Hello,

We sell a water-based household cleaner, close to neutral, and need a refillable trigger spray bottle for it. We expect 5 million a year. People use it in kitchens and bathrooms at 5 to 40 °C, often with wet hands.

It should take a 500 mL fill and show how much is left. For our shelves and cartons, keep the pack within 320 mm high, 115 mm long and 70 mm deep. Empty, it should weigh no more than 85 g.

Each pull should give at least 0.8 mL, and a new bottle should spray within 8 pulls. The user chooses spray, stream or off with a pinch of no more than 0.5 N m. The cleaner needs about 3 bar to break up well. At that pressure two fingers should need no more than 30 N. Some users will pull with 30 N while it is off, and nothing may leak or break. Small hands count too: from the web of the thumb to where the fingers pull, allow 80 mm at most. It must not leak lying on its side, and it should last ten fills.

The neck must be a standard 28-410, because our refill bottles and capping heads use it: 27.1 to 27.6 mm over the thread, six threads to the inch, 18 mm high. The mouth is 22 mm wide.

The empty pack should cost us about €0.45. Please let that steer the number of pieces and the tooling.

Our manufacturing partner is a general plastics packaging firm. It has injection, blow, extrusion and thermoforming lines, presses, machining, wire forming, printing and automatic assembly, and it buys standard hardware.

Regards,
Purchasing, household care

# The design

**What one pull has to do**

The dose, the pressure and the finger force pull against each other, so I settle them first. The fingers press about 40 mm below the trigger's pivot. I size the pump for 5 bar, since 30 N on a shut nozzle gives about 4.3 bar: 30 × 40 / 17.5 = 69 N at the piston, less 11 N of spring and drag, over 133 mm².

A fill takes about 530 pulls (500 / 0.94), so ten fills are 5,300.

**Bore, stroke and lever**

The piston's arm is 17.5 mm, which gives a ratio of 40 / 17.5 = 2.3.

| Choice | Option | Result |
|---|---|---|
| Bore | 10 mm | 0.8 mL needs 10.2 mm of stroke and 34° of swing; the trigger would run into the collar |
| | **13 mm** | 7.1 mm of stroke at 23° sweeps 0.94 mL |
| | 16 mm | 60 N at 3 bar; with spring and drag, 74 × 17.5 / 40 = 32 N at the fingers, over the limit |
| Cylinder | upright in the neck | the pull must be turned through 90°, which takes another link |
| | **level** | the trigger pushes the piston directly |
| Return | moulded PP leaf | creeps under its standing preload |
| | **stainless coil** | one small wire piece that keeps its force |
| Outlet valve | ball and spring | two pieces |
| | **TPE ring flap** | one piece, its own spring |
| Bottle | stretch-blown preform | lighter, with a solid neck, but needs a preform tool and a second stage |
| | **blown parison** | one stage; hollow thread, more PET, in an extrusion-blow grade |

At 3 bar the piston carries 0.3 × 133 = 40 N. The spring adds 10 N at rest and 21 N at full stroke, and drag up to about 3 N. The worst finger force comes at the end of the pull: 64 × 17.3 / 43.5 = 25 N.

The spring is 0.8 mm wire, 7 mm across, with 10 active coils and a rate of 1.5 N/mm. It works from 23 mm down to 16 mm and is solid near 10 mm.

**Letting air in without letting cleaner out**

Each dose must be replaced by air, yet the bottle may lie on its side. The piston therefore has two lips 7.5 mm apart, and a vent port in the cylinder's floor lies between them at rest. After about 4.3 mm of stroke the front lip starts to pass the port. Air then runs down the hollow stem and through a hole in the tube retainer.

The inlet is a loose 4 mm steel ball on a 45° seat. A keeper pin limits its lift to 1.5 mm. The dip tube's 2.8 mm bore holds only 1.4 mL over 230 mm, which keeps priming short.

**One nozzle, three settings**

A fixed spinner has six ports round its post, 60° apart. Three feed tangential channels for spray and three feed radial channels for stream. The cap's sleeve has three feed slots, so half a turn changes the pattern. A quarter turn puts the slots against plain lands, with about 0.8 mm to the nearest port. A separate lip seals the cap in an 11 mm bore. At 5 bar the cap is pushed off with π × 5.5² × 0.5 = 48 N, which a bead behind a round rim must hold with 0.3 mm of overlap; its pull-off force is still to be measured.

**Carrying the hand's force**

At a 35 N pull the piston pushes back with 80 N, so the two pivot pins take 45 N. Each 4 mm pin bends at about 22.5 × 0.95 / 6.3 = 3.4 MPa. Three frames lead this load round the bore into the stem, to spare the cylinder. The cylinder's 1.7 mm wall sees 0.5 × 6.5 / 1.7 = 1.9 MPa.

**Bottle and neck**

The head is 101 mm long, so an oval body 92 × 62 mm uses length that the pack needs anyway. Its panel holds 4,310 mm² × 61 mm = 263 mL. With about 73 mL in the heel, 260 in the shoulder and 22 above it, the brimful volume is near 620 mL. The skin is 0.8 mm at the neck and 0.7 mm in the body, and I estimate 46 g. At 1.1 mm the bottle would take the pack past 85 g.

The collar clamps the retainer's flange and a foam gasket onto the rim, squeezing the gasket from 1.5 to 1 mm. The user can aim the head before tightening.

**Pieces for five million a year**

The cost aim rules out screws and an unscrewing core for the collar. Mouldings snap or press together, and the collar's thread is only 0.8 mm deep so that it strips off a plain core.

| Piece | Material | Process and what it asks |
|---|---|---|
| Bottle | PET | blown; halves part through the widest section, base plug, blow pin |
| Gasket | PE foam | die-cut flat ring |
| Collar | PP | moulded; shallow sloped thread, ribs along the pull |
| Pump body | PP | moulded; bores open forward or downward |
| Shroud | PP | moulded; parts along its crease, inside narrows to the tail |
| Trigger | PP | moulded; open channel, side pins for the pivot holes |
| Piston | LDPE | moulded along its axis, no seam on the lips |
| Return spring | stainless steel | coiled, closed ends |
| Tube retainer | PP | moulded; pins from both ends meet in the throat |
| Inlet ball | stainless steel | bought, 4 mm, grade 100 |
| Dip tube | LDPE | extruded, curved, cut |
| Outlet valve | TPE | moulded; central gate for an even flap |
| Spinner | PP | moulded; shallow channels in a flat end |
| Nozzle cap | PP | moulded; bead and lip strip off the core |

**Order of assembly**

1. Push the valve into the spinner, press both into the nose and snap on the cap.
2. Insert the spring and the oiled piston, hold the piston in and snap on the trigger.
3. Slip the collar over the stem from below. It must go on now, because its ledge cannot pass the retainer's flange.
4. Drop the ball into the retainer and press the retainer up into the body.
5. Stretch the gasket over the spigot, slide the shroud on from behind and push in the dip tube.
6. Screw the head onto the filled bottle.

**Check against the brief**

| Target | Verdict |
|---|---|
| 500 mL, level visible | met: about 620 mL brimful, clear PET |
| 320 × 115 × 70 mm | met: 282 × 104 × 62 mm; 285 mm high while the square cap is turned |
| 85 g | met: 76 g |
| 0.8 mL a pull | 0.94 mL swept; delivered dose to be tested |
| Spray within 8 pulls | to be tested |
| Spray, stream, off | all provided; patterns to be tested |
| Pinch of 0.5 N m | to be tested, also with wet hands; estimated up to 0.44 N m at the tightest sizes |
| 30 N at 3 bar | met by calculation: 25 N |
| 30 N while off | sized for 5 bar, except the piston's cup, which must be made wider; leakage and stops to be tested |
| 80 mm reach | met: 68 to 75 mm, with the web under the tail, 23 to 30 mm behind the neck's axis |
| No leak on its side | vent covered at rest; to be tested |
| Ten fills, cleaner, 5 to 40 °C | to be tested |
| 28-410 neck | your sizes are met as drawn: 27.5 mm crest, six threads to the inch, 18 mm high, 22 mm mouth; the crest is only 0.1 mm under your upper limit, so the mould must aim nearer 27.35 mm; fit of your caps on two thread turns, where a 410 finish usually has one and a half, and collar's strip torque to be tested |
| €0.45 | not costed; resin, machine time, assembly and tooling must be added up before release; served by snap fits, the stripped thread, the one-piece valve and few metal pieces |

Weak spots that stay open:

- The collar's thread overlaps our neck by 0.6 to 0.7 mm. On a 27.1 mm neck that falls to 0.4 to 0.5 mm, and less on one side if it sits off centre. If it strips in the torque test, the thread must be deeper, which takes an unscrewing core.
- The blown bottle is heavier than a stretch-blown one. If resin outweighs tooling, this is the first choice to revisit.
- The dip tube ends about 18 mm above the table. Held upright, the bottle keeps roughly 60 mL; tilting it forward recovers some. The tube must be redrawn to end lower in the front of the heel.
- The piston's cup sees 91 N on 9 mm², or 10 MPa, at 5 bar. That is near LDPE's yield, so the trigger's ball, the cup and the rod end must be made wider, and the wear then needs testing.

design.py (build123d, millimetres) builds the pieces and their assembly, and ends with product, the parts list, where each made piece names the folder of its shop programs. Its other words: bodies: what moves as one, the first standing still; joins: how the copies of a body hold; joints: a tree, each at 0 in the pose drawn; holds_by: the pair that keeps a setting, or hand, or load; flexible: thin and springy; stops: copies that meet at the end of a range; loops: pins that close a linkage; followers: pushed along until they touch; springs: their two ends; order: each copy with the way it comes from, and how far; show: about six seconds of the product at work; comes_out: pulls right out; along: threaded on before the wire is fixed; limbs: a latch, tab or flap that bends as part of its piece; yearly: how many are made in a year; spec: the ratings, loads, sizes and flows of such a product; turn: leaves its place by turning; lead: screwed in along its way; aside: pushed off its place meanwhile; tolerances: datums, sizes and fits that matter, by piece.

FILE: design.py
"""Trigger spray bottle: a blown PET bottle with a moulded piston pump that sweeps 0.94 mL a stroke."""
from functools import cache
from itertools import pairwise
from math import cos, hypot, radians, sin, tan, tanh

from build123d import *


WALL, LAND, ROOT = 1.2, 0.6, 0.4  # mouldings: wall, narrow flats, inside corners
DRAFT, CORE_DRAFT = 1, 0.6  # of walls and of long cores
PLAY, TIGHT, PRESS, LEAD_IN = 0.2, 0.05, 0.1, 0.3  # a side: running fits, light and firm press fits, chamfers
LIP_T, LIP_EDGE, LIP_LAND, LIP_FLARE = 0.7, 0.3, 0.05, 1  # sealing lips: root, edge, the edge's land, flared length
LIP_CLEAR = 0.08  # between a lip's root and its bore
BEAD = 0.3  # snap beads; their catches slope at 45 degrees, so that they strip from the mould
PRESS_LIMITS, LIP_LIMITS, SHUT_OFF_LIMITS = [-0.07, 0.07], [-0.055, 0.055], [-0.04, 0.04]  # on diameters

# Bottle. Rows are (z, front, back, depth)
HEEL = [(0, -36, 36, 55), (1, -39, 39, 57.5), (4, -42, 42, 59.5), (9, -43.5, 43.5, 60.5), (15, -44.5, 44.5, 61), (21, -45, 45, 61)]
PANEL = [HEEL[-1], (23, -46, 46, 62), (82, -46, 46, 62)]
GRIP_R, GRIP_Z, GRIP_TOP, GRIP_ROUND, HEEL_ROUND = 17.5, 192, 206, 3, 6
SHOULDER = [PANEL[-1], (92, -45.5, 45.5, 61.5), (112, -40, 40, 56.5), (142, -25.5, 30, 45.5), (162, -19, 23.5, 38.5),
            (172, -GRIP_R, 20.5, 36.5), (182, -GRIP_R, 18, 2 * GRIP_R), (GRIP_Z, -GRIP_R, GRIP_R, 2 * GRIP_R)]
PUSH_UP = [(-1, 56, 37), (3, 44, 29), (6.5, 27, 18), (8, 8, 5)]  # raised base: z, width, depth
RING_R, RING_Z, RING_T, RING_SLOPE = 15, 209, 2, 20  # support ring
DIMPLES, DIMPLE_Z, DIMPLE_PITCH = 4, 168, 6.5  # finger grip
DIMPLE_R, DIMPLE_DEPTH, DIMPLE_ANGLE = 4, 0.8, 38
NECK_WALL, THINNING = 0.8, 0.1  # one skin that thins as the bottle widens, where a preform would give a solid neck

# Neck finish SPI 28-410: root E, crest T, bore I, height H, six threads to the inch
NECK_E, NECK_T, NECK_I, NECK_H = 25.2, 27.5, 22, 18
PITCH, TURNS, THREAD_W, FLANK, RUN_OUT = 25.4 / 6, 2, 2.4, 30, 25
RIM_Z, THREAD_DROP = 230, 2.5
THREAD_Z = RIM_Z - THREAD_DROP - TURNS * PITCH

# Gasket, drawn at its free size: it is stretched over the retainer's spigot, and the collar squeezes it by a third
GASKET_D, GASKET_BORE, GASKET_T, GASKET_SQUEEZED = 26, 21, 1.5, 1
HEAD_Z = RIM_Z + GASKET_SQUEEZED

# Collar
COLLAR_Z, COLLAR_H, COLLAR_R, COLLAR_ROUND = 213, 22.5, 15, 1
RIBS, RIB_R, RIB_PROUD, RIB_H = 48, 0.8, 0.3, 19.5
COLLAR_BORE_R, COLLAR_DRAFT, HAUNCH = 13.8, 0.8, 4  # its wall thickens toward the ledge that clamps the retainer's flange
COLLAR_THREAD = 0.8  # depth of its 28-410 thread, where the standard has 1.2, so that it strips off the core

# Pump body. Heights are from the gasket's top; sizes named _S lie ahead of its front plate
STEP_R, STEP_Z, STEM_R, STEM_Z = 11, 6, 10, 12.5
BARREL_Z, PLATE_X, PLATE_T, CHIN_Z = 42.5, -43, 1.5, 33.5
KEEL_X, KEEL_Z, KEEL_H = -25.7, 13.5, 4.5
KEEL_T, SOLE_W, PAD_X = 1.8, 8, -8.8
ROOF_T, LOCK_Z, LOCK_H = 2, 5, 0.2  # the stem's roof, and its groove for the tube retainer
SOCKET_X, SOCKET_R, SOCKET_Z = 2, 4.2, 2.8  # takes the retainer's ball cage
KEEPER_R, KEEPER_L = 0.9, 4.5  # limits the ball's lift
PUMP_Z, BORE_R, CYLINDER_R, POCKET_R = 25, 6.5, 8.2, 3.7  # cylinder, with a pocket for the spring
MOUTH_X, MOUTH_L, END_X = -17, 2, 2.5  # its two ends
RISER_X, RISER_R = 4.5, 1.4  # joins socket, cylinder and barrel
VENT_X, VENT_R = -7.5, 0.8  # lets air into the bottle late in the stroke
BARREL_R, PASSAGE_R, WEB_DEPTH, WEB_T = 4.3, 2.4, 5.5, 1.5
FRAMES = [(MOUTH_X + LEAD_IN, 3.5, KEEL_Z + LAND), (-7, 6.7, STEM_Z), (2, 7.4, STEM_Z)]  # x, and y and z of the foot
FRAME_T, FRAME_SIDE = 2, [(8.1, 20), (8.5, 31), (4, BARREL_Z)]
PIVOT_X, PIN_R, PIN_L, BOSS_R = -27, 2, 1.7, 3
WING_X, WING_HALF, WING_T, WING_SWEEP, LUG_L, LUG_HALF = -20, 6.8, 1, 4, 2, 8.4
LATCH_X, LATCH_Z, LATCH_L, LATCH_W, LATCH_T, LATCH_BARB, LATCH_RAKE = 16.5, 11, 2.5, 8, 1.1, 1.3, 15
NOSE_R, NOSE_BORE_R, NOSE_L, SHOULDER_S = 6.7, 5, 13, 6  # holds the spinner
SEAL_R = 5.5  # the nose's wider mouth, in which the cap's lip runs; the spinner passes it untouched
SNAP_R, SNAP_S = 7.35, 1.8  # rim on which the cap turns
SEAT_R, SEAT_S, ROOM_R, FLOOR_S = 3.6, 3.6, 4.6, 3  # seat and room of the outlet valve
SOCKET_TOP = PUMP_Z - BORE_R - WALL
RISER_L = BARREL_Z + RISER_R - SOCKET_TOP
BARREL_L = RISER_X - PLATE_X

# Shroud. Rows are (x, top, crease, bottom, width)
SHROUD = [(PLATE_X + PLATE_T, 50, 34.5, 1, 22.5), (-2, 49, 31, 4, 21), (8, 47.5, 30, 6, 20.5), (16, 44.5, 29, 9, 20),
          (23, 41, 28, 15.5, 18.5), (30, 37, 27, 18.5, 16), (37, 31, 25.5, 20.5, 12), (43, 24.5, 24, 22.5, 5)]
SKIRT = [(PLATE_X, CHIN_Z), (-33, 32.5), (-6, 14.5), (-5, STEM_Z + PLAY), (STEM_R + PLAY, STEM_Z + PLAY)]  # lower edge
SHROUD_FLOOR, SHROUD_ROUND, SWELL_R = 9.5, 3.5, 9.6
CREASE_STEP, UPPER_LEAN, LOWER_LEAN = 0.4, 8, 4
SHROUD_WALL, RAIL_Y, RAIL_T = 1.4, 5.3, 0.8

# Trigger, from its pivot. The face's rows are (z, x), the back edge's points (x, z)
TRIGGER_FACE = [(-60, -29), (-51, -22.5), (-42, -17.5), (-30, -13), (-18, -11), (-13, -11.5), (-7.5, -15), (-1, -12), (6, -7)]
TRIGGER_BACK = [(3, -16.5), (-1, -24), (-9.5, -39.5), (-16.5, -50), (-26, -58.5)]
TRIGGER_W, TRIGGER_WALL, TRIGGER_ROUND, TRIGGER_DRAFT = 14.4, 2.2, 2.8, 1.5
EYE_R, END_LEAN, FORK_W, FORK_DEPTH = 4.2, 5, 9, 6.5
FINGER_X, FINGER_R = -3, 1.75  # ball that drives the piston; its arc swings evenly about the bore's axis
BLADE_Z, BLADE_RIB_T = -31, 1.3
SWING = 23
ARM = BARREL_Z - PUMP_Z
STROKE = FINGER_X * (cos(radians(SWING)) - 1) + ARM * sin(radians(SWING))

# Piston, which runs in silicone oil, and return spring
ROD_L, ROD_W, ROD_T, CROWN_T, CUP_R, CUP_DEPTH = 8.5, 8.6, 2.6, 2.4, 1.8, 1.2
PISTON_R, LIP_SPAN, LIP_L, PISTON_SQUEEZE = 4.7, 7.5, 3, 0.09  # the soft lips are drawn as moulded, so much a side over the bore
ROCK = 1  # it rocks on its guide land by less than this angle
SPRING_WIRE, SPRING_D, SPRING_COILS, SPRING_FREE = 0.8, 7, 10, 30
PISTON_X = PIVOT_X + FINGER_X + FINGER_R - CUP_DEPTH
PISTON_L = END_X - 2 * PLAY - STROKE - PISTON_X
SPRING_X = PISTON_X + ROD_L + CROWN_T

# Tube retainer and inlet ball
FLANGE_R, FLANGE_T, SPIGOT_L, HUB_TOP, AIR_HOLE_X = 12.6, 2.5, 5, 9.5, -5
BALL_D, BALL_LIFT, SEAT_ANGLE = 4, 1.5, 45
CAGE_R, THROAT_R, TUBE_Z, TUBE_GRIP = 2.6, 1.1, 6, 9
RIDGE_Z, RIDGE_W, RIDGE_H = 4.8, 0.8, 0.15
LEDGE_Z = HEAD_Z + FLANGE_T - COLLAR_Z
BALL_Z = SOCKET_TOP - KEEPER_L - BALL_LIFT - BALL_D / 2
THROAT_Z = BALL_Z - BALL_D / 2 / cos(radians(SEAT_ANGLE)) + THROAT_R * tan(radians(SEAT_ANGLE))

# Dip tube. Bends are (radius, angle)
TUBE_D, TUBE_WALL = 4, 0.6
TUBE_DROP, TUBE_BENDS, TUBE_TAIL = 98, [(400, 8), (100, 35)], 15

# Nozzle cap
CAP_W, CAP_L, CAP_CORNER, CAP_ROUND = 17.5, 15, 1.5, 0.5
ORIFICE_D, DISH_R, SLEEVE_L, SLEEVE_T, CAP_SQUEEZE = 0.6, 1.5, 4.4, 0.7, 0.08
DETENT, DETENT_W, NOTCH_R, POSITIONS = 0.1, 1.8, 1, 4  # clicks at spray, off, stream and off
CORNER_HOLE_R, CORNER_HOLE_AT = 1.1, 9.4

# Spinner and outlet valve
POST_R, POST_END, POST_RELIEF, PLUG_L, GATE_FLAT = 3, 1.8, 0.1, 2.5, 4.5
FEEDS, SLOT_W, FEED_W, FEED_LAND, PORT_W, PORT_L = 3, 1.6, 0.8, 2, 0.8, 3
SWIRL_R, SWIRL_ANGLE, CHANNEL_W, CHANNEL_DEPTH = 1.5, 22, 0.6, 0.7
VALVE_STEM_R, VALVE_ROOM, VALVE_SQUEEZE, VALVE_RIBS, VALVE_RIB_W = 1.4, 0.15, 0.15, 4, 0.7
FLAP_R, FLAP_T, FLAP_PRELOAD, FLAP_LIFT = 3.9, 0.6, 0.3, 35
SPINNER_L = PLAY + CAP_L - WALL - SHOULDER_S
VALVE_S = SEAT_S - FLAP_PRELOAD
VALVE_L = SHOULDER_S + SPINNER_L - POST_END - VALVE_S

# The pump body's five axes
NOSE = Plane((PLATE_X, 0, BARREL_Z), x_dir=(0, 0, 1), z_dir=(-1, 0, 0))
PUMP = Plane((0, 0, PUMP_Z), x_dir=(0, 0, 1), z_dir=(1, 0, 0))
SOCKET, RISER, VENT = Plane((SOCKET_X, 0, 0)), Plane((RISER_X, 0, SOCKET_TOP)), Plane((VENT_X, 0, STEM_Z - ROOF_T))


def taper(length, angle=DRAFT):
    return length * tan(radians(angle))


def both_sides(side):
    return [(y, z) for y, z in side] + [(-y, z) for y, z in side[::-1]]


def turned(*points, on=Plane.XY, mode=Mode.ADD):
    """A sketch of (radius, height) or (radius, height, fillet), revolved about the normal of a plane."""
    with BuildSketch(Plane(on.origin, on.x_dir, -on.y_dir)) as outline:
        Polygon(*[point[:2] for point in points], align=None)
        for radius, height, *corner in points:
            if corner:
                fillet(outline.vertices().sort_by_distance((radius, height))[0], *corner)
    return revolve(outline.sketch, Axis(on.origin, on.z_dir), mode=mode)


def pin(radius, length, on, mode=Mode.ADD):
    """A drafted round post or cored hole."""
    return turned((0, 0), (radius, 0), (radius - taper(length, CORE_DRAFT), length), (0, length), on=on, mode=mode)


def thread(z, *profile):
    """A right-hand neck thread from height z up; the profile is (radius, rise), from the root over the crest."""
    (root, _), (crest, _) = profile[:2]
    start, full = Vector(root, 0), Vector(crest, 0).rotate(Axis.Z, RUN_OUT)
    with BuildPart(mode=Mode.PRIVATE) as helix:
        with BuildLine():
            Helix(PITCH, TURNS * PITCH, NECK_E / 2, center=(0, 0, z))
        with BuildSketch(Plane.XZ.shift_origin((0, 0, z))):
            Polygon(*profile, align=None)
        sweep(is_frenet=True)
        for end in (Plane.XY.offset(z), -Plane.XY.offset(z + TURNS * PITCH)):  # both ends run out into the root
            with BuildSketch(end):
                Polygon(2 * start - full, 2 * full - start, (root + 8 * (crest - root), 0), align=None)
            extrude(amount=PITCH / 2, both=True, mode=Mode.SUBTRACT)
    return helix.part


def ridge(radius, z):
    """A ring that locks a press fit, or its groove."""
    return [(radius, z - RIDGE_W / 2), (radius + RIDGE_H, z), (radius, z + RIDGE_W / 2)]


def stem_lock(radius):
    """The bead that locks the tube retainer in the body's stem, or its groove."""
    return [(radius, LOCK_Z - LOCK_H), (radius + LOCK_H, LOCK_Z), (radius, LOCK_Z + WALL)]


def lip(bore, squeeze, root, tip, *corner):
    """A sealing lip, from the inside of its root round to the outside. Only its flared, thinned edge meets the bore."""
    way, edge, back = (1 if tip > root else -1), bore + squeeze, bore - LIP_CLEAR
    knee = tip - way * LIP_FLARE
    rise = taper(abs(knee - root))
    return [(back - LIP_T, root), (back - LIP_T + rise, knee), (edge - LIP_EDGE, tip), (edge, tip), (edge, tip - way * LIP_LAND),
            (back + rise, knee), (back, root, *corner)]


def faired(rows, count):
    """Rows at even steps, on smooth curves that pass through the given ones and never overshoot."""
    rates = [[(v - u) / (b[0] - a[0]) for u, v in zip(a, b)] for a, b in pairwise(rows)]
    slopes = [rates[0], *([2 * p * q / (p + q) if p * q > 0 else 0 for p, q in zip(a, b)] for a, b in pairwise(rates)), rates[-1]]
    for i in range(count):
        at = rows[0][0] + (rows[-1][0] - rows[0][0]) * i / (count - 1)
        k = sum(row[0] < at for row in rows[1:-1])
        span = rows[k + 1][0] - rows[k][0]
        t = (at - rows[k][0]) / span
        yield [a + (b - a) * t * t * (3 - 2 * t) + span * t * (1 - t) * (p * (1 - t) - q * t)
               for a, b, p, q in zip(rows[k], rows[k + 1], slopes[k], slopes[k + 1])]


@cache
def bottle_form(inset=0):
    """The solid that lies an inset inside the bottle's skin."""
    neck, crest, grip, ring = (radius - inset for radius in (NECK_E / 2, NECK_T / 2, GRIP_R, RING_R))
    with BuildPart() as form:
        for rows in (HEEL, PANEL, faired(SHOULDER, 23)):
            for z, front, back, depth in rows:
                wall = max(inset - THINNING, inset * 2 * GRIP_R / depth)
                with BuildSketch(Plane(((front + back) / 2, 0, z + inset * max(0, 1 - z / HEEL_ROUND)))):
                    Ellipse((back - front) / 2 - wall, depth / 2 - wall)
            loft(ruled=rows is PANEL)
        # grip, support ring and neck
        turned((0, GRIP_Z), (grip, GRIP_Z), (grip, GRIP_TOP - inset, GRIP_ROUND - inset),
               (crest, GRIP_TOP + taper(grip - crest, RING_SLOPE) - inset), (crest, RING_Z - taper(ring - crest, RING_SLOPE) + inset),
               (ring, RING_Z + inset), (ring, RING_Z + RING_T - inset),
               (neck, RIM_Z - NECK_H - inset), (neck, RIM_Z - inset), (0, RIM_Z - inset))
        for z, width, depth in PUSH_UP:
            with BuildSketch(Plane.XY.offset(z + inset)):
                Ellipse((width + inset) / 2, (depth + inset) / 2)
        loft(mode=Mode.SUBTRACT)
        for angle in (DIMPLE_ANGLE, -DIMPLE_ANGLE):
            with BuildSketch(Plane.XZ.rotated((0, 0, angle))):
                with Locations(*[(DIMPLE_DEPTH - GRIP_R - DIMPLE_R, DIMPLE_Z + k * DIMPLE_PITCH) for k in range(DIMPLES)]):
                    Circle(DIMPLE_R + inset)
            extrude(amount=GRIP_R, both=True, mode=Mode.SUBTRACT)
        root, foot = neck - LEAD_IN, THREAD_W / 2 + taper(LEAD_IN - inset, FLANK)
        tip = foot - taper(crest - root, FLANK)
        add(thread(THREAD_Z, (root, -foot), (crest, -tip), (crest, tip), (root, foot)))
    return form.part


def make_bottle():
    with BuildPart() as bottle:
        add(bottle_form())
        add(bottle_form(NECK_WALL), mode=Mode.SUBTRACT)
        with Locations((0, 0, RIM_Z)):
            Hole(NECK_I / 2, WALL)
    return bottle.part


def make_gasket():
    with BuildPart() as gasket:
        with BuildSketch():
            Circle(GASKET_D / 2)
            Circle(GASKET_BORE / 2, mode=Mode.SUBTRACT)
        extrude(amount=GASKET_T)
    return gasket.part


def make_collar():
    mouth, ledge = COLLAR_BORE_R + taper(LEDGE_Z - HAUNCH, COLLAR_DRAFT), STEM_R + PLAY
    root, crest = COLLAR_BORE_R + ROOT, COLLAR_BORE_R - COLLAR_THREAD
    with BuildPart() as rib:
        with BuildSketch():
            Circle(RIB_R)
        extrude(amount=RIB_H, dir=(-taper(1), 0, 1))
    with BuildPart() as collar:
        turned((mouth, 0), (COLLAR_R + taper(COLLAR_H), 0), (COLLAR_R, COLLAR_H, COLLAR_ROUND), (ledge + LEAD_IN, COLLAR_H),
               (ledge, LEDGE_Z + WALL), (ledge, LEDGE_Z), (FLANGE_R + LAND, LEDGE_Z, ROOT), (COLLAR_BORE_R, LEDGE_Z - HAUNCH))
        with PolarLocations(COLLAR_R + taper(COLLAR_H) + RIB_PROUD - RIB_R, RIBS):
            add(rib.part)
        # buttress thread: its upper flank bears under the bottle's thread, and its crest follows the core's draft
        flank_z = THREAD_Z - THREAD_W / 2 + taper(crest - NECK_E / 2, FLANK) - COLLAR_Z
        add(thread(flank_z, (root, taper(root - crest, FLANK)), (crest, 0), (crest + LEAD_IN, -WALL), (root, -WALL - LAND)))
        turned((0, 0), (mouth - COLLAR_THREAD, 0), (crest, LEDGE_Z - HAUNCH), (0, LEDGE_Z - HAUNCH), mode=Mode.SUBTRACT)
    return collar.part

def make_pump_body():
    stem_bore, step_z = STEM_R - WALL, COLLAR_Z + COLLAR_H + LEAD_IN - HEAD_Z
    boss_y = TRIGGER_W / 2 - TRIGGER_WALL - PLAY
    with BuildPart() as body:
        with BuildSketch(Plane.XZ):  # front plate: closes the shroud, and is the trigger's outward stop
            with Locations((PLATE_X, CHIN_Z)):
                Rectangle(PLATE_T, CAP_W, align=Align.MIN)
        extrude(amount=CAP_W, both=True, taper=DRAFT)
        extrude(shroud_section(*SHROUD[0]), amount=-PLATE_T, mode=Mode.INTERSECT)
        # hollow stem: it stands on the retainer's flange, and its step keeps the collar down
        turned((stem_bore, FLANGE_T + WALL), (stem_bore + ROOT, FLANGE_T), (STEM_R, FLANGE_T), (STEM_R, step_z), (STEP_R, step_z),
               (STEP_R, STEP_Z - PLAY), (STEM_R, STEP_Z), (STEM_R, STEM_Z, ROOT), (0, STEM_Z + LEAD_IN), (0, STEM_Z - ROOF_T),
               (stem_bore - taper(STEM_Z - ROOF_T - LOCK_Z), STEM_Z - ROOF_T, ROOT), *stem_lock(stem_bore)[::-1])
        # socket, vent tube and riser
        turned((0, SOCKET_Z), (SOCKET_R + WALL - taper(SOCKET_TOP), SOCKET_Z), (SOCKET_R + WALL, SOCKET_TOP + WALL),
               (0, PUMP_Z - BORE_R / 2), on=SOCKET)
        pin(VENT_R + WALL, PUMP_Z - STEM_Z, VENT.offset(ROOF_T))
        pin(RISER_R + WALL, RISER_L + WALL, RISER)
        # cylinder
        turned((0, MOUTH_X), (CYLINDER_R, MOUTH_X), (CYLINDER_R, END_X + WALL), (POCKET_R + LAND, RISER_X + WALL),
               (0, RISER_X + WALL + LEAD_IN), on=PUMP)
        # barrel, snap rim and nose
        turned((0, -BARREL_L - WALL - LEAD_IN), (BARREL_R - LEAD_IN, -BARREL_L - WALL), (BARREL_R, SNAP_S - LEAD_IN, ROOT),
               (SNAP_R - BEAD, SNAP_S), (SNAP_R, SNAP_S + BEAD), (SNAP_R, SNAP_S + BEAD + LAND), (NOSE_R, SHOULDER_S - WALL),
               (NOSE_R, NOSE_L), (0, NOSE_L), on=NOSE)
        with BuildSketch(NOSE.offset(SNAP_S + LEAD_IN)):  # detent rib: its ends click into the cap's notches
            SlotOverall(2 * (SNAP_R - BEAD + DETENT), DETENT_W)
        extrude(amount=-SNAP_S - PLATE_T / 2)
        with BuildSketch(Plane.XZ):  # web: ties barrel to cylinder, and carries the shroud's roof
            front, rear = [(x - PLATE_T / 2, top - SHROUD_WALL - PLAY / 2) for x, top, *_ in SHROUD[:2]]
            Polygon(rear, front, (front[0], BARREL_Z - WEB_DEPTH), (MOUTH_X + WALL, PUMP_Z + BORE_R + LAND), (RISER_X, PUMP_Z),
                    (RISER_X, BARREL_Z), align=None)
        extrude(amount=WEB_T / 2, both=True)
        for x, *foot in FRAMES:  # frames: lead the trigger's load round the bore into the stem
            with BuildPart():
                with BuildSketch(Plane.YZ.offset(x)):
                    Polygon(*both_sides([foot, *FRAME_SIDE]), align=None)
                extrude(amount=FRAME_T)
                with BuildSketch(Plane.XZ.shift_origin((x, 0, 0))):
                    Rectangle(FRAME_T, BARREL_Z, align=Align.MIN)
                extrude(amount=STEM_R, both=True, taper=CORE_DRAFT, mode=Mode.INTERSECT)
        with BuildSketch(Plane.XZ):  # keel
            Polygon((KEEL_X + LAND, KEEL_Z + LAND), (VENT_X, KEEL_Z + LAND), (VENT_X, STEM_Z), (0, STEM_Z), (0, KEEL_Z + KEEL_H),
                    (KEEL_X + LAND, KEEL_Z + KEEL_H), align=None)
        extrude(amount=KEEL_T / 2, both=True)
        for x, z, length, thickness, half in (
                (KEEL_X, KEEL_Z, VENT_X + WALL - KEEL_X, KEEL_T, SOLE_W / 2),  # keel's sole: the trigger's inward stop
                (PAD_X, STEM_Z - ROOT, FRAME_T, KEEL_T, SOLE_W / 2 - LEAD_IN),  # pad between sole and stem
                (PLATE_X + LAND, BARREL_Z - WALL / 2, PLATE_T - LAND + LUG_L, WALL, LUG_HALF)):  # lugs centre the shroud's mouth
            with BuildSketch(Plane.XZ.shift_origin((x, 0, z))):
                Rectangle(length, thickness, align=Align.MIN)
            extrude(amount=half, both=True, taper=DRAFT)
        with BuildSketch(Plane((0, 0, BARREL_Z), (0, 1, 0), (taper(1, CORE_DRAFT), 0, -1))):  # wings: they lie on the shroud's drafted rails
            edge = [(boss_y, PIVOT_X), (boss_y, PIVOT_X + EYE_R + WALL), (WING_HALF, WING_X + WING_SWEEP), (WING_HALF, RISER_X)]
            Polygon(*both_sides(edge), align=None)
        extrude(amount=WING_T / 2, both=True)
        with BuildSketch(Plane.XZ):  # latch into the shroud's floor: a pull draws its raked hook deeper
            root, tip, barb, top = stem_bore + PLAY, LATCH_X + LATCH_L, SHROUD_FLOOR + SHROUD_WALL - LATCH_BARB, LATCH_Z + LATCH_T
            hook = LATCH_X - taper(LATCH_Z - barb, LATCH_RAKE)
            Polygon((root, LATCH_Z), (LATCH_X, LATCH_Z), (hook, barb), (hook + LAND, barb), (tip, top - LAND), (tip, top), (root, top),
                    align=None)
        extrude(amount=LATCH_W / 2, both=True)
        with BuildPart():  # pivot pins, bevelled only underneath, where the trigger snaps on
            turned((0, 0), (BOSS_R + taper(boss_y), 0), (BOSS_R, boss_y), (PIN_R, boss_y), (PIN_R, boss_y + PIN_L),
                   (0, boss_y + PIN_L), on=Plane((PIVOT_X, 0, BARREL_Z), z_dir=(0, 1, 0)))
            split(bisect_by=Plane((0, boss_y + LEAD_IN, BARREL_Z - PIN_R), z_dir=(0, -1, 1)))
            mirror(about=Plane.XZ)
        # socket's bore with its groove and the ball's keeper; riser; vent port
        turned((0, SOCKET_Z), (SOCKET_R + LEAD_IN, SOCKET_Z), (SOCKET_R, SOCKET_Z + LAND), *ridge(SOCKET_R, RIDGE_Z),
               (SOCKET_R - taper(SOCKET_TOP - RIDGE_Z), SOCKET_TOP), (KEEPER_R, SOCKET_TOP),
               (KEEPER_R - taper(KEEPER_L), SOCKET_TOP - KEEPER_L), (0, SOCKET_TOP - KEEPER_L), on=SOCKET, mode=Mode.SUBTRACT)
        pin(RISER_R, RISER_L, RISER, Mode.SUBTRACT)
        pin(VENT_R, PUMP_Z - STEM_Z, VENT, Mode.SUBTRACT)
        # pump bore, parallel where the lips run
        turned((0, MOUTH_X), (BORE_R + LEAD_IN, MOUTH_X), (BORE_R, MOUTH_X + MOUTH_L), (BORE_R, END_X, ROOT),
               (POCKET_R + PLAY, END_X), (POCKET_R, RISER_X), (0, RISER_X), on=PUMP, mode=Mode.SUBTRACT)
        # barrel's passage, valve seat, spinner's shoulder and bore, and the wider bore in which the cap seals
        turned((0, -BARREL_L), (PASSAGE_R - taper(BARREL_L, CORE_DRAFT), -BARREL_L), (PASSAGE_R, SNAP_S), (SEAT_R - LEAD_IN, SEAT_S),
               (SEAT_R, SEAT_S), (SEAT_R + PLAY, FLOOR_S), (ROOM_R - PLAY / 2, FLOOR_S), (ROOM_R, SHOULDER_S),
               (NOSE_BORE_R, SHOULDER_S), (NOSE_BORE_R, SHOULDER_S + PLUG_L),
               (SEAL_R, SHOULDER_S + PLUG_L + LAND), (SEAL_R, NOSE_L - LAND), (SEAL_R + LEAD_IN, NOSE_L), (0, NOSE_L),
               on=NOSE, mode=Mode.SUBTRACT)
        with BuildSketch(NOSE.offset(FLOOR_S)):  # key that keeps the spinner from turning
            with Locations((-NOSE_BORE_R, 0)):
                Rectangle(SLOT_W - PLAY, SLOT_W - PLAY)
        extrude(amount=SHOULDER_S + PLUG_L - FLOOR_S)
    return body.part


def shroud_section(x, top, crease, bottom, width, inset=0):
    """Across the shroud: flanks that lean in from the crease, which is stepped on the outside."""
    half, step = width / 2, 0 if inset else CREASE_STEP
    side = [(half - step - taper(crease - bottom, LOWER_LEAN), bottom), (half, crease), (half - taper(top - crease, UPPER_LEAN), top)]
    if step:
        side.insert(1, (half - step, crease - step))
    with BuildSketch(Plane.YZ.offset(x)) as section:
        Polygon(*both_sides(side), align=None)
        for end, height in ((-1, top - crease), (0, crease - step - bottom)):  # the corners tighten toward the tail
            fillet(section.vertices().group_by(Axis.Y)[end], (SHROUD_ROUND - inset) * tanh(0.7 * height / SHROUD_ROUND))
    return section.sketch


@cache
def shroud_form(inset=0):
    """The solid that lies an inset inside the shroud's skin."""
    rows, inward = faired(SHROUD, 36), (0, -inset, 0, inset, -2 * inset)
    if inset:
        rows = [[u + shift * hypot(1, (v - u) / (b[0] - a[0])) for u, v, shift in zip(a, b, inward)] for a, b in pairwise(rows)]
    with BuildPart() as form:
        loft([shroud_section(*row, inset) for row in rows])
        split(bisect_by=Plane.XY.offset(SHROUD_FLOOR + inset))
    return form.part


def latch_window():
    """Its front edge is raked like the latch's hook."""
    front, back, low, high = LATCH_X - 2 * PLAY, LATCH_X + LATCH_L + 2 * PLAY, SHROUD_FLOOR - WALL, LATCH_Z + 3 * SHROUD_WALL
    with BuildPart() as window:
        with BuildSketch(Plane.XZ):
            Polygon(*[(front + taper(z - LATCH_Z, LATCH_RAKE), z) for z in (high, low)], (back, low), (back, high), align=None)
        extrude(amount=LATCH_W / 2 + PLAY, both=True)
    return window.part


def make_shroud():
    rail_top = BARREL_Z - WING_T / 2 + taper(WING_X, CORE_DRAFT)
    with BuildPart() as shroud:
        add(shroud_form())
        turned((0, STEM_Z + PLAY), (SWELL_R, STEM_Z + PLAY), (SWELL_R + PLAY, CHIN_Z), (0, CHIN_Z))  # swell over the stem
        with BuildPart(mode=Mode.SUBTRACT):
            add(shroud_form(SHROUD_WALL))
            with BuildSketch(Plane.YZ.offset(WING_X)):  # rails
                with Locations((RAIL_Y, rail_top - RAIL_T)):
                    Rectangle(WING_HALF, RAIL_T, align=Align.MIN)
                mirror(about=Plane.YZ)
            extrude(amount=SHROUD[-1][0], dir=(1, 0, 0), taper=-CORE_DRAFT, mode=Mode.SUBTRACT)
        with BuildSketch(Plane.XZ):  # opening for trigger and stem
            Polygon(*SKIRT, (SKIRT[-1][0], 0), (PLATE_X, 0), align=None)
        extrude(amount=CAP_W, both=True, mode=Mode.SUBTRACT)
        add(latch_window(), mode=Mode.SUBTRACT)
    return shroud.part


@cache
def trigger_form(inset=0):
    """The solid that lies an inset inside the trigger's face and cheeks."""
    with BuildPart() as form:
        for z, front in faired(TRIGGER_FACE, 40):
            side = [(x, TRIGGER_W / 2 - inset + taper(x, TRIGGER_DRAFT)) for x in (front + inset, 3 * EYE_R)]
            with BuildSketch(Plane.XY.offset(z)) as section:
                Polygon(*[(x, -y) for x, y in side], *side[::-1], align=None)
                fillet(section.vertices().group_by(Axis.X)[0], TRIGGER_ROUND - inset)
        loft()
    return form.part


def trigger_outline(ahead):
    """The trigger's side view, from its back edge forward."""
    with BuildSketch(Plane.XZ) as side:
        with BuildLine():
            back = Spline(*TRIGGER_BACK)
            eye = CenterArc((0, 0), EYE_R, END_LEAN, 90 - 2 * END_LEAN)
            Line(eye @ 0, back @ 0)
            Polyline(back @ 1, back @ 1 + (-ahead, -taper(ahead, END_LEAN)), eye @ 1 + (-ahead, taper(ahead, END_LEAN)), eye @ 1)
        make_face()
    return side.sketch


def make_trigger():
    with BuildPart() as trigger:
        add(trigger_form())
        with BuildPart(mode=Mode.SUBTRACT):
            add(trigger_form(TRIGGER_WALL))
            with BuildSketch(Plane.XZ.shift_origin((FINGER_X, 0, -ARM))):  # ball-ended finger that drives the piston
                with BuildLine():
                    tip = CenterArc((0, 0), FINGER_R, 0, 90 - DRAFT)
                    Polyline(tip @ 1, tip @ 1 + ARM * (tip % 1), (-ARM, 0), tip @ 0)
                make_face()
            revolve(axis=Axis((0, 0, -ARM), (1, 0, 0)), mode=Mode.SUBTRACT)
            with BuildSketch(Plane.YZ.offset(FINGER_X - LAND)):  # rib that ties the finger to the cheeks
                with Locations((0, -ARM)):
                    Rectangle(TRIGGER_W, TRIGGER_WALL)
            extrude(amount=-ARM, taper=-DRAFT, mode=Mode.SUBTRACT)
            with BuildSketch(Plane.YZ):  # rib behind the blade
                with Locations((0, BLADE_Z)):
                    Rectangle(BLADE_RIB_T, 2 * ARM, align=(Align.CENTER, Align.MAX))
            extrude(amount=-2 * ARM, taper=-CORE_DRAFT, mode=Mode.SUBTRACT)
        extrude(trigger_outline(2 * ARM), amount=TRIGGER_W, both=True, mode=Mode.INTERSECT)
        with Locations((0, 0, -FORK_DEPTH)):  # fork round the barrel
            Box(2 * ARM, FORK_W, ARM, align=(Align.CENTER, Align.CENTER, Align.MIN), mode=Mode.SUBTRACT)
        with Locations((PLATE_X + PLATE_T - PIVOT_X, 0, 0)):  # flat that rests on the front plate
            Box(ARM, TRIGGER_W, 2 * ARM, align=(Align.MAX, Align.CENTER, Align.CENTER), mode=Mode.SUBTRACT)
        with Locations(Plane.XZ):
            Hole(PIN_R + PLAY / 2)
    return trigger.part


def make_piston():
    vent, rear = PISTON_L - LIP_SPAN, PISTON_L - LIP_L
    with BuildPart() as piston:  # a guide land between two lips: the vent lip flares forward, the pressure lip backward
        turned((0, ROD_L), (PISTON_R, ROD_L), (PISTON_R + taper(vent + LIP_L - ROD_L, CORE_DRAFT), vent + LIP_L),
               *lip(BORE_R, PISTON_SQUEEZE, vent + LIP_L, vent), *lip(BORE_R, PISTON_SQUEEZE, rear, PISTON_L)[::-1],
               (POCKET_R + taper(rear - ROD_L, CORE_DRAFT), rear, LAND), (POCKET_R, ROD_L + CROWN_T, LEAD_IN), (0, ROD_L + CROWN_T))
        with BuildSketch(Plane.XY.offset(ROD_L)):  # cross-shaped rod
            Rectangle(ROD_W, ROD_T)
            Rectangle(ROD_T, ROD_W)
        extrude(amount=-ROD_L, taper=DRAFT)
        with Locations((0, 0, CUP_DEPTH - CUP_R)):  # cup: the rod pivots on the trigger's ball, which carries its end
            Sphere(CUP_R, mode=Mode.SUBTRACT)
    return piston.part


def make_return_spring():
    with BuildPart() as spring:  # the room that its coils take as fitted
        with BuildSketch():
            Circle(SPRING_D / 2)
            Circle(SPRING_D / 2 - SPRING_WIRE, mode=Mode.SUBTRACT)
        extrude(amount=RISER_X - SPRING_X)
    return spring.part


def make_tube_retainer():
    spigot, hub, plug, grip = NECK_I / 2 - PLAY, STEM_R - WALL + PRESS, SOCKET_R + PRESS, TUBE_D / 2 - PRESS
    floor, foot, top = FLANGE_T - WALL, TUBE_Z - TUBE_GRIP, SOCKET_TOP - KEEPER_L
    with BuildPart() as retainer:
        # spigot in the bottle's neck, flange under the collar's ledge, hub in the body's stem
        turned((0, floor), (spigot - WALL - PLAY, floor, ROOT), (spigot - WALL, -SPIGOT_L), (spigot - LAND, -SPIGOT_L),
               (spigot - taper(SPIGOT_L), WALL - SPIGOT_L), (spigot, 0), (FLANGE_R, 0), (FLANGE_R - taper(FLANGE_T), FLANGE_T),
               (hub + LEAD_IN, FLANGE_T), (hub, FLANGE_T + LAND), *stem_lock(hub), (hub - taper(HUB_TOP - LOCK_Z), HUB_TOP - LAND),
               (hub - ROOT, HUB_TOP), (hub - WALL, HUB_TOP), (hub - WALL - taper(HUB_TOP), FLANGE_T, LEAD_IN), (0, FLANGE_T))
        # tube socket and ball cage
        turned((0, foot), (grip + WALL, foot), (grip + WALL + PLAY, floor), (plug + LEAD_IN, FLANGE_T), (plug, FLANGE_T + LAND),
               *ridge(plug, RIDGE_Z), (CAGE_R + WALL, top), (0, top), on=SOCKET)
        turned((0, top), (CAGE_R + taper(BALL_D), top), (CAGE_R, THROAT_Z + taper(CAGE_R - THROAT_R, SEAT_ANGLE)), (THROAT_R, THROAT_Z),  # seat
               (THROAT_R + PLAY, TUBE_Z), (grip - PRESS, TUBE_Z), (grip, TUBE_Z - WALL),  # socket for 4 mm tube: it wedges at the end
               (grip, foot + LAND), (grip + LEAD_IN, foot), (0, foot), on=SOCKET, mode=Mode.SUBTRACT)
        pin(VENT_R, 2 * FLANGE_T, Plane((AIR_HOLE_X, 0, 0)), Mode.SUBTRACT)  # lets the vent's air through
    return retainer.part


def make_inlet_ball():
    with BuildPart() as ball:
        Sphere(BALL_D / 2)
    return ball.part


def tube_path():
    with BuildLine(Plane.XZ) as path:
        run = Line((0, 0), (0, -TUBE_DROP))
        for radius, angle in TUBE_BENDS:
            run = JernArc(run @ 1, run % 1, radius, -angle)
        Line(run @ 1, run @ 1 + (run % 1) * TUBE_TAIL)
    return Wire(path.edges())


def make_dip_tube():
    with BuildPart() as tube:
        with BuildSketch():
            Circle(TUBE_D / 2)
            Circle(TUBE_D / 2 - TUBE_WALL, mode=Mode.SUBTRACT)
        sweep(path=tube_path())
    return tube.part


def make_outlet_valve():
    end = VALVE_STEM_R - taper(VALVE_L)
    crest = end + VALVE_ROOM + VALVE_SQUEEZE
    with BuildPart() as valve:
        # lengthwise ribs hold the stem in the spinner, and let the air out between them
        turned((0, 0), (crest + taper(VALVE_L), 0), (crest + taper(WALL), VALVE_L - WALL), (end - ROOT, VALVE_L), (0, VALVE_L))
        with BuildSketch():
            with PolarLocations(VALVE_STEM_R, VALVE_RIBS):
                Rectangle(VALVE_STEM_R, VALVE_RIB_W)
        extrude(amount=VALVE_L, taper=CORE_DRAFT, mode=Mode.INTERSECT)
        # a ring flap, drawn flat as moulded: its seat bends it forward by the preload
        turned((0, 0), (FLAP_R, 0), (FLAP_R, FLAP_T), (VALVE_STEM_R, FLAP_T), (end, VALVE_L, LEAD_IN), (0, VALVE_L))
    return valve.part


def make_spinner():
    plug, floor, bore = NOSE_BORE_R + TIGHT, SPINNER_L - POST_END, VALVE_STEM_R - taper(VALVE_L) + VALVE_ROOM
    with BuildPart() as spinner:  # a light press fit, shut in between the nose's shoulder and the cap
        turned((bore + taper(floor), 0, ROOT), (plug - LEAD_IN, 0), (plug, LEAD_IN), (plug, PLUG_L),
               (POST_R + taper(SPINNER_L - PLUG_L), PLUG_L, ROOT), (POST_R, SPINNER_L - SLEEVE_L),
               (POST_R, SPINNER_L - WALL), (POST_R - POST_RELIEF, SPINNER_L),  # eased where the cap's sleeve is stiff
               (0, SPINNER_L), (0, floor), (bore, floor))
        split(bisect_by=Plane.YZ.offset(GATE_FLAT), keep=Keep.BOTTOM)
        with BuildSketch():  # slots past the plug
            with PolarLocations(POST_R + SLEEVE_T, FEEDS, 180):
                Rectangle(POST_R, SLOT_W, align=(Align.MIN, Align.CENTER))
        extrude(amount=SPINNER_L, mode=Mode.SUBTRACT)
        with BuildSketch(Plane.XY.offset(SPINNER_L)):  # swirl chamber
            Circle(SWIRL_R)
            with PolarLocations(POST_R, FEEDS):  # tangential channels for spray
                Rectangle(2 * POST_R - CHANNEL_W, CHANNEL_W, rotation=SWIRL_ANGLE)
            with PolarLocations(POST_R, FEEDS, 180):  # radial channels for stream
                Rectangle(2 * POST_R - SWIRL_R, CHANNEL_W)
        extrude(amount=-CHANNEL_DEPTH, mode=Mode.SUBTRACT)
        with BuildSketch(Plane.XY.offset(SPINNER_L)):  # a port down the post from each channel, which the cap's sleeve shuts
            with PolarLocations(POST_R, 2 * FEEDS):
                Rectangle(2 * CHANNEL_DEPTH, PORT_W)
        extrude(amount=-PORT_L, mode=Mode.SUBTRACT)
    return spinner.part

def make_nozzle_cap():
    face, catch, bore = CAP_L - WALL, SNAP_S - PLAY, POST_R - TIGHT
    tip, bead, hollow = face - SLEEVE_L, SNAP_R - BEAD, SNAP_R + PLAY / 4
    with BuildPart() as cap:
        with BuildSketch():
            RectangleRounded(CAP_W, CAP_W, CAP_CORNER)
        extrude(amount=CAP_L, taper=CORE_DRAFT)
        fillet(cap.edges().group_by(Axis.Z)[-1], CAP_ROUND)
        turned((0, 0), (SNAP_R + PLAY / 2, 0), (bead, catch - LAND), (bead, catch), (hollow, catch + hollow - bead),  # snap bead
               (SNAP_R - PLAY, face, ROOT),
               *lip(SEAL_R, CAP_SQUEEZE, face, tip, ROOT)[::-1],  # seals in the nose
               (ORIFICE_D / 2, face), (ORIFICE_D / 2, face + LAND), (DISH_R, CAP_L), (0, CAP_L), mode=Mode.SUBTRACT)
        with BuildPart():  # shut-off sleeve: it stands free of the lip, and the liquid presses it onto the spinner's post
            turned((bore, face), (bore, tip + LAND), (bore + PLAY, tip), (bore + SLEEVE_T, tip), (bore + SLEEVE_T + taper(SLEEVE_L), face))
            with BuildSketch(Plane.XY.offset(face - FEED_LAND)):  # feed slots: they stop short, so end play can't leak
                with PolarLocations(POST_R, FEEDS):
                    Rectangle(POST_R, FEED_W)
            extrude(amount=-SLEEVE_L, taper=-DRAFT, mode=Mode.SUBTRACT)
        with BuildSketch():  # detent notches in the bead
            with PolarLocations(bead + DETENT + PLAY / 4 - NOTCH_R, POSITIONS):
                Circle(NOTCH_R)
        extrude(amount=catch + BEAD, mode=Mode.SUBTRACT)
        with BuildSketch():  # cored corners
            with PolarLocations(CORNER_HOLE_AT, 4, 45):
                Circle(CORNER_HOLE_R)
        extrude(amount=face, taper=DRAFT, mode=Mode.SUBTRACT)
    return cap.part


if __name__ == "__main__":
    head = Location((0, 0, HEAD_Z))
    nose, pump, socket = head * NOSE.location, head * PUMP.location, head * SOCKET.location
    assembly = Compound(children=[
        Location() * make_bottle(),  # Bottle-1
        head * Pos(Z=-GASKET_T) * make_gasket(),  # Gasket-1
        Pos(Z=COLLAR_Z) * make_collar(),  # Collar-1
        head * make_pump_body(),  # Pump body-1
        head * make_shroud(),  # Shroud-1
        head * Pos(PIVOT_X, 0, BARREL_Z) * make_trigger(),  # Trigger-1
        pump * Pos(Z=PISTON_X) * make_piston(),  # Piston-1
        pump * Pos(Z=SPRING_X) * make_return_spring(),  # Return spring-1
        head * make_tube_retainer(),  # Tube retainer-1
        socket * Pos(Z=BALL_Z) * make_inlet_ball(),  # Inlet ball-1
        socket * Pos(Z=TUBE_Z) * make_dip_tube(),  # Dip tube-1
        nose * Pos(Z=VALVE_S) * make_outlet_valve(),  # Outlet valve-1
        nose * Pos(Z=SHOULDER_S) * make_spinner(),  # Spinner-1
        nose * Pos(Z=PLAY) * make_nozzle_cap(),  # Nozzle cap-1
    ])

NOZZLE_Z, PISTON_Z = HEAD_Z + BARREL_Z, HEAD_Z + PUMP_Z
FRONT, BACK, BELOW, ABOVE = [-1, 0, 0], [1, 0, 0], [0, 0, -1], [0, 0, 1]
INTAKE = [round(v, 1) for v in Vector(SOCKET_X, 0, HEAD_Z + TUBE_Z) + tube_path() @ 0.99]
ORIFICE = [PLATE_X - CAP_L, 0, NOZZLE_Z]
VALVES_OPEN = {"inlet": BALL_LIFT, "outlet": FLAP_LIFT}
PUMPING = [{"move": {"pull": SWING - 0.5, "outlet": FLAP_LIFT}, "seconds": 0.7}, {"move": {"outlet": 0}, "seconds": 0.2},
           {"move": {"pull": 0, "inlet": BALL_LIFT}, "seconds": 0.5}, {"move": {"inlet": 0}, "seconds": 0.2}]

product = {
    "name": "Trigger spray bottle",
    "yearly": 5000000,
    "pieces": {
        "Bottle": {"folder": "bottle", "material": "PET", "finish": "clear"},
        "Gasket": {"folder": "gasket", "material": "foam", "finish": "white plastic"},  # closed-cell PE foam
        "Collar": {"folder": "collar", "material": "PP", "finish": "white plastic"},
        "Pump body": {"folder": "pump_body", "material": "PP", "finish": "white plastic"},
        "Shroud": {"folder": "shroud", "material": "PP", "finish": "white plastic"},
        "Trigger": {"folder": "trigger", "material": "PP", "finish": "white plastic"},
        "Piston": {"folder": "piston", "material": "LDPE", "finish": "white plastic"},
        "Return spring": {"folder": "return_spring", "material": "stainless steel 304", "finish": "stainless steel"},
        "Tube retainer": {"folder": "tube_retainer", "material": "PP", "finish": "white plastic"},
        "Inlet ball": {"bought": "stainless steel ball 4 mm, grade 100", "material": "stainless steel 316", "finish": "stainless steel", "grams": 0.3},
        "Dip tube": {"folder": "dip_tube", "material": "LDPE", "finish": "white plastic", "flexible": True},
        "Outlet valve": {"folder": "outlet_valve", "material": "TPE", "finish": "white plastic"},  # 55 Shore A
        "Spinner": {"folder": "spinner", "material": "PP", "finish": "white plastic"},
        "Nozzle cap": {"folder": "nozzle_cap", "material": "PP", "finish": "white plastic"},
    },
    "bodies": {
        "bottle": ["Bottle-1"], "collar": ["Collar-1"],
        "head": ["Pump body-1", "Shroud-1", "Return spring-1", "Tube retainer-1", "Gasket-1", "Dip tube-1", "Outlet valve-1", "Spinner-1"],
        "trigger": ["Trigger-1"], "piston": ["Piston-1"], "nozzle": ["Nozzle cap-1"], "ball": ["Inlet ball-1"],
    },
    "joins": [  # cap and trigger still turn after they have snapped on
        *[[copy, "Pump body-1", "snap"] for copy in ("Nozzle cap-1", "Trigger-1", "Shroud-1", "Tube retainer-1")],
        ["Tube retainer-1", "Pump body-1", "press"], ["Spinner-1", "Pump body-1", "press"], ["Dip tube-1", "Tube retainer-1", "press"],
        ["Outlet valve-1", "Spinner-1", "press"], ["Gasket-1", "Tube retainer-1", "press"],
    ],
    "joints": [
        # a hand keeps the head from turning with the collar
        {"name": "unscrew", "type": "screw", "on": "bottle", "moves": "collar", "at": [0, 0, RIM_Z], "axis": ABOVE,
         "pitch": PITCH, "range": [0, 360 * TURNS], "comes_out": True},
        {"name": "aim", "type": "hinge", "on": "collar", "moves": "head", "at": [0, 0, HEAD_Z + FLANGE_T], "axis": ABOVE,
         "holds_by": ["Collar-1", "Tube retainer-1"]},
        {"name": "pull", "type": "hinge", "on": "head", "moves": "trigger", "at": [PIVOT_X, 0, NOZZLE_Z], "axis": [0, -1, 0],
         "range": [0, SWING]},
        # the piston rocks on its guide land as its rod follows the trigger's ball
        {"name": "stroke", "type": "turn-slide", "on": "head", "moves": "piston", "at": [PISTON_X + PISTON_L - LIP_SPAN / 2, 0, PISTON_Z],
         "axis": BACK, "about": [0, 1, 0], "range": {"slide": [0, STROKE], "turn": [-ROCK, ROCK]}},
        # the nozzle sprays at 0, streams at 180 and is off at 90 and 270; the body's detent rib holds it at each
        {"name": "select", "type": "hinge", "on": "head", "moves": "nozzle", "at": [PLATE_X, 0, NOZZLE_Z], "axis": FRONT,
         "holds_by": ["Nozzle cap-1", "Pump body-1"]},
        # the ball is loose in its cage: its weight seats it, suction lifts it and no spring touches it; a slide
        {"name": "inlet", "type": "slide", "on": "head", "moves": "ball", "at": [SOCKET_X, 0, HEAD_Z + BALL_Z], "axis": ABOVE,
         "range": [0, BALL_LIFT], "holds_by": "load"},
    ],
    "stops": [
        {"joint": "pull", "at": 0, "between": ["Trigger-1", "Pump body-1"]},
        {"joint": "pull", "at": SWING, "between": ["Trigger-1", "Pump body-1"]},
        {"joint": "inlet", "at": 0, "between": ["Inlet ball-1", "Tube retainer-1"]},
        {"joint": "inlet", "at": BALL_LIFT, "between": ["Inlet ball-1", "Pump body-1"]},
    ],
    "loops": [{"between": ["piston", "trigger"], "type": "slot", "at": [PIVOT_X + FINGER_X, 0, PISTON_Z], "axis": [0, 1, 0], "along": BACK}],
    "followers": [{"joint": "stroke.slide", "between": ["Piston-1", "Trigger-1"], "toward": -1}],
    "limbs": [{"name": "outlet", "of": "Outlet valve-1", "box": [[VALVE_STEM_R + PLAY / 2, -FLAP_R, -PLAY], [ROOM_R, FLAP_R, FLAP_T + PLAY]],
               "at": [VALVE_STEM_R, 0, FLAP_T / 2], "axis": [0, -1, 0], "range": [0, FLAP_LIFT]}],
    "springs": [{"copy": "Return spring-1", "from": ["head", [RISER_X, 0, PISTON_Z]], "to": ["piston", [SPRING_X, 0, PISTON_Z]]}],
    "order": [
        {"put": ["Pump body-1"]},
        {"group": "outlet", "steps": [{"put": ["Spinner-1"]}, {"put": ["Outlet valve-1"], "from": BACK, "travel": 10}]},
        {"put": ["@outlet"], "from": FRONT, "travel": 20},
        {"put": ["Nozzle cap-1"], "from": FRONT, "travel": 20},
        {"put": ["Return spring-1"], "from": FRONT, "travel": 70},
        {"put": ["Piston-1"], "from": FRONT, "travel": 60},
        {"put": ["Trigger-1"], "from": BELOW, "travel": 50, "aside": {"Piston-1": [STROKE, 0, 0]}},  # a fixture holds the piston in
        {"put": ["Collar-1"], "from": BELOW, "travel": 10},
        {"group": "inlet valve", "steps": [{"put": ["Tube retainer-1"]}, {"put": ["Inlet ball-1"], "from": ABOVE, "travel": 10}]},
        {"put": ["@inlet valve"], "from": BELOW, "travel": 40},
        {"put": ["Gasket-1"], "from": BELOW, "travel": 25},
        {"put": ["Shroud-1"], "from": BACK, "travel": 65},
        {"put": ["Dip tube-1"], "from": BELOW, "travel": 30},
        {"put": ["Bottle-1"], "from": BELOW, "travel": 220, "lead": PITCH, "at": [0, 0, RIM_Z]},
    ],
    "show": [*PUMPING, *PUMPING, {"move": {"select": 180}, "seconds": 0.8}, *PUMPING, {"move": {"select": 270}, "seconds": 0.6}],
    "tolerances": {  # even about the sizes drawn; the seals stay tight at both limits
        "Pump body": {"features": [{"at": [0, BORE_R, PUMP_Z], "size": LIP_LIMITS},
                                   {"at": [PLATE_X - NOSE_L + PLUG_L, SEAL_R, BARREL_Z], "size": LIP_LIMITS},
                                   {"at": [0, STEM_R - WALL, LOCK_Z - LAND], "size": PRESS_LIMITS},
                                   {"at": [SOCKET_X, SOCKET_R, RIDGE_Z - RIDGE_W], "size": PRESS_LIMITS}]},
        "Tube retainer": {"features": [{"at": [0, STEM_R - WALL + PRESS, LOCK_Z - LAND], "size": PRESS_LIMITS},
                                       {"at": [SOCKET_X, SOCKET_R + PRESS, RIDGE_Z - RIDGE_W], "size": PRESS_LIMITS}]},
        "Piston": {"features": [{"at": [BORE_R + PISTON_SQUEEZE, 0, PISTON_L - back], "size": LIP_LIMITS}
                                for back in (LIP_LAND / 2, LIP_SPAN - LIP_LAND / 2)]},
        "Spinner": {"features": [{"at": [0, POST_R, SPINNER_L - FEED_LAND], "size": SHUT_OFF_LIMITS}]},
        "Nozzle cap": {"features": [{"at": [0, POST_R - TIGHT, CAP_L - WALL - FEED_LAND], "size": SHUT_OFF_LIMITS},
                                    {"at": [0, SEAL_R + CAP_SQUEEZE, CAP_L - WALL - SLEEVE_L + LIP_LAND / 2], "size": LIP_LIMITS}]},
    },
    "spec": {
        "size": [104, 62, 282], "grams": 76,
        "work": [{"drive": "pull", "by": "hand", "out": "stroke.slide", "travel": 7, "newtons": 40}],  # by two fingers
        "loads": [{"joint": "pull", "newtons": 35}, {"in": "Pump body-1", "bar": 5}],
        "flows": [  # the two valves open in turn, never together
            {"of": "water", "bar": 3, "in": INTAKE, "out": ORIFICE, "open": VALVES_OPEN, "shut": VALVES_OPEN | {"select": 90}, "bore": 0.5},
            {"of": "water", "bar": 3, "in": INTAKE, "out": ORIFICE, "open": VALVES_OPEN | {"select": 180},
             "shut": VALVES_OPEN | {"select": 270}},
            {"of": "water", "bar": 3, "in": INTAKE, "out": ORIFICE, "open": VALVES_OPEN, "shut": {"inlet": 0, "outlet": 0}},
            {"of": "air", "bar": 0, "in": [MOUTH_X + LAND, 0, PISTON_Z - BORE_R + PLAY], "out": [VENT_X, 0, HEAD_Z + STEM_Z],
             "open": {"pull": SWING}, "shut": {"pull": 0}},
        ],
    },
}
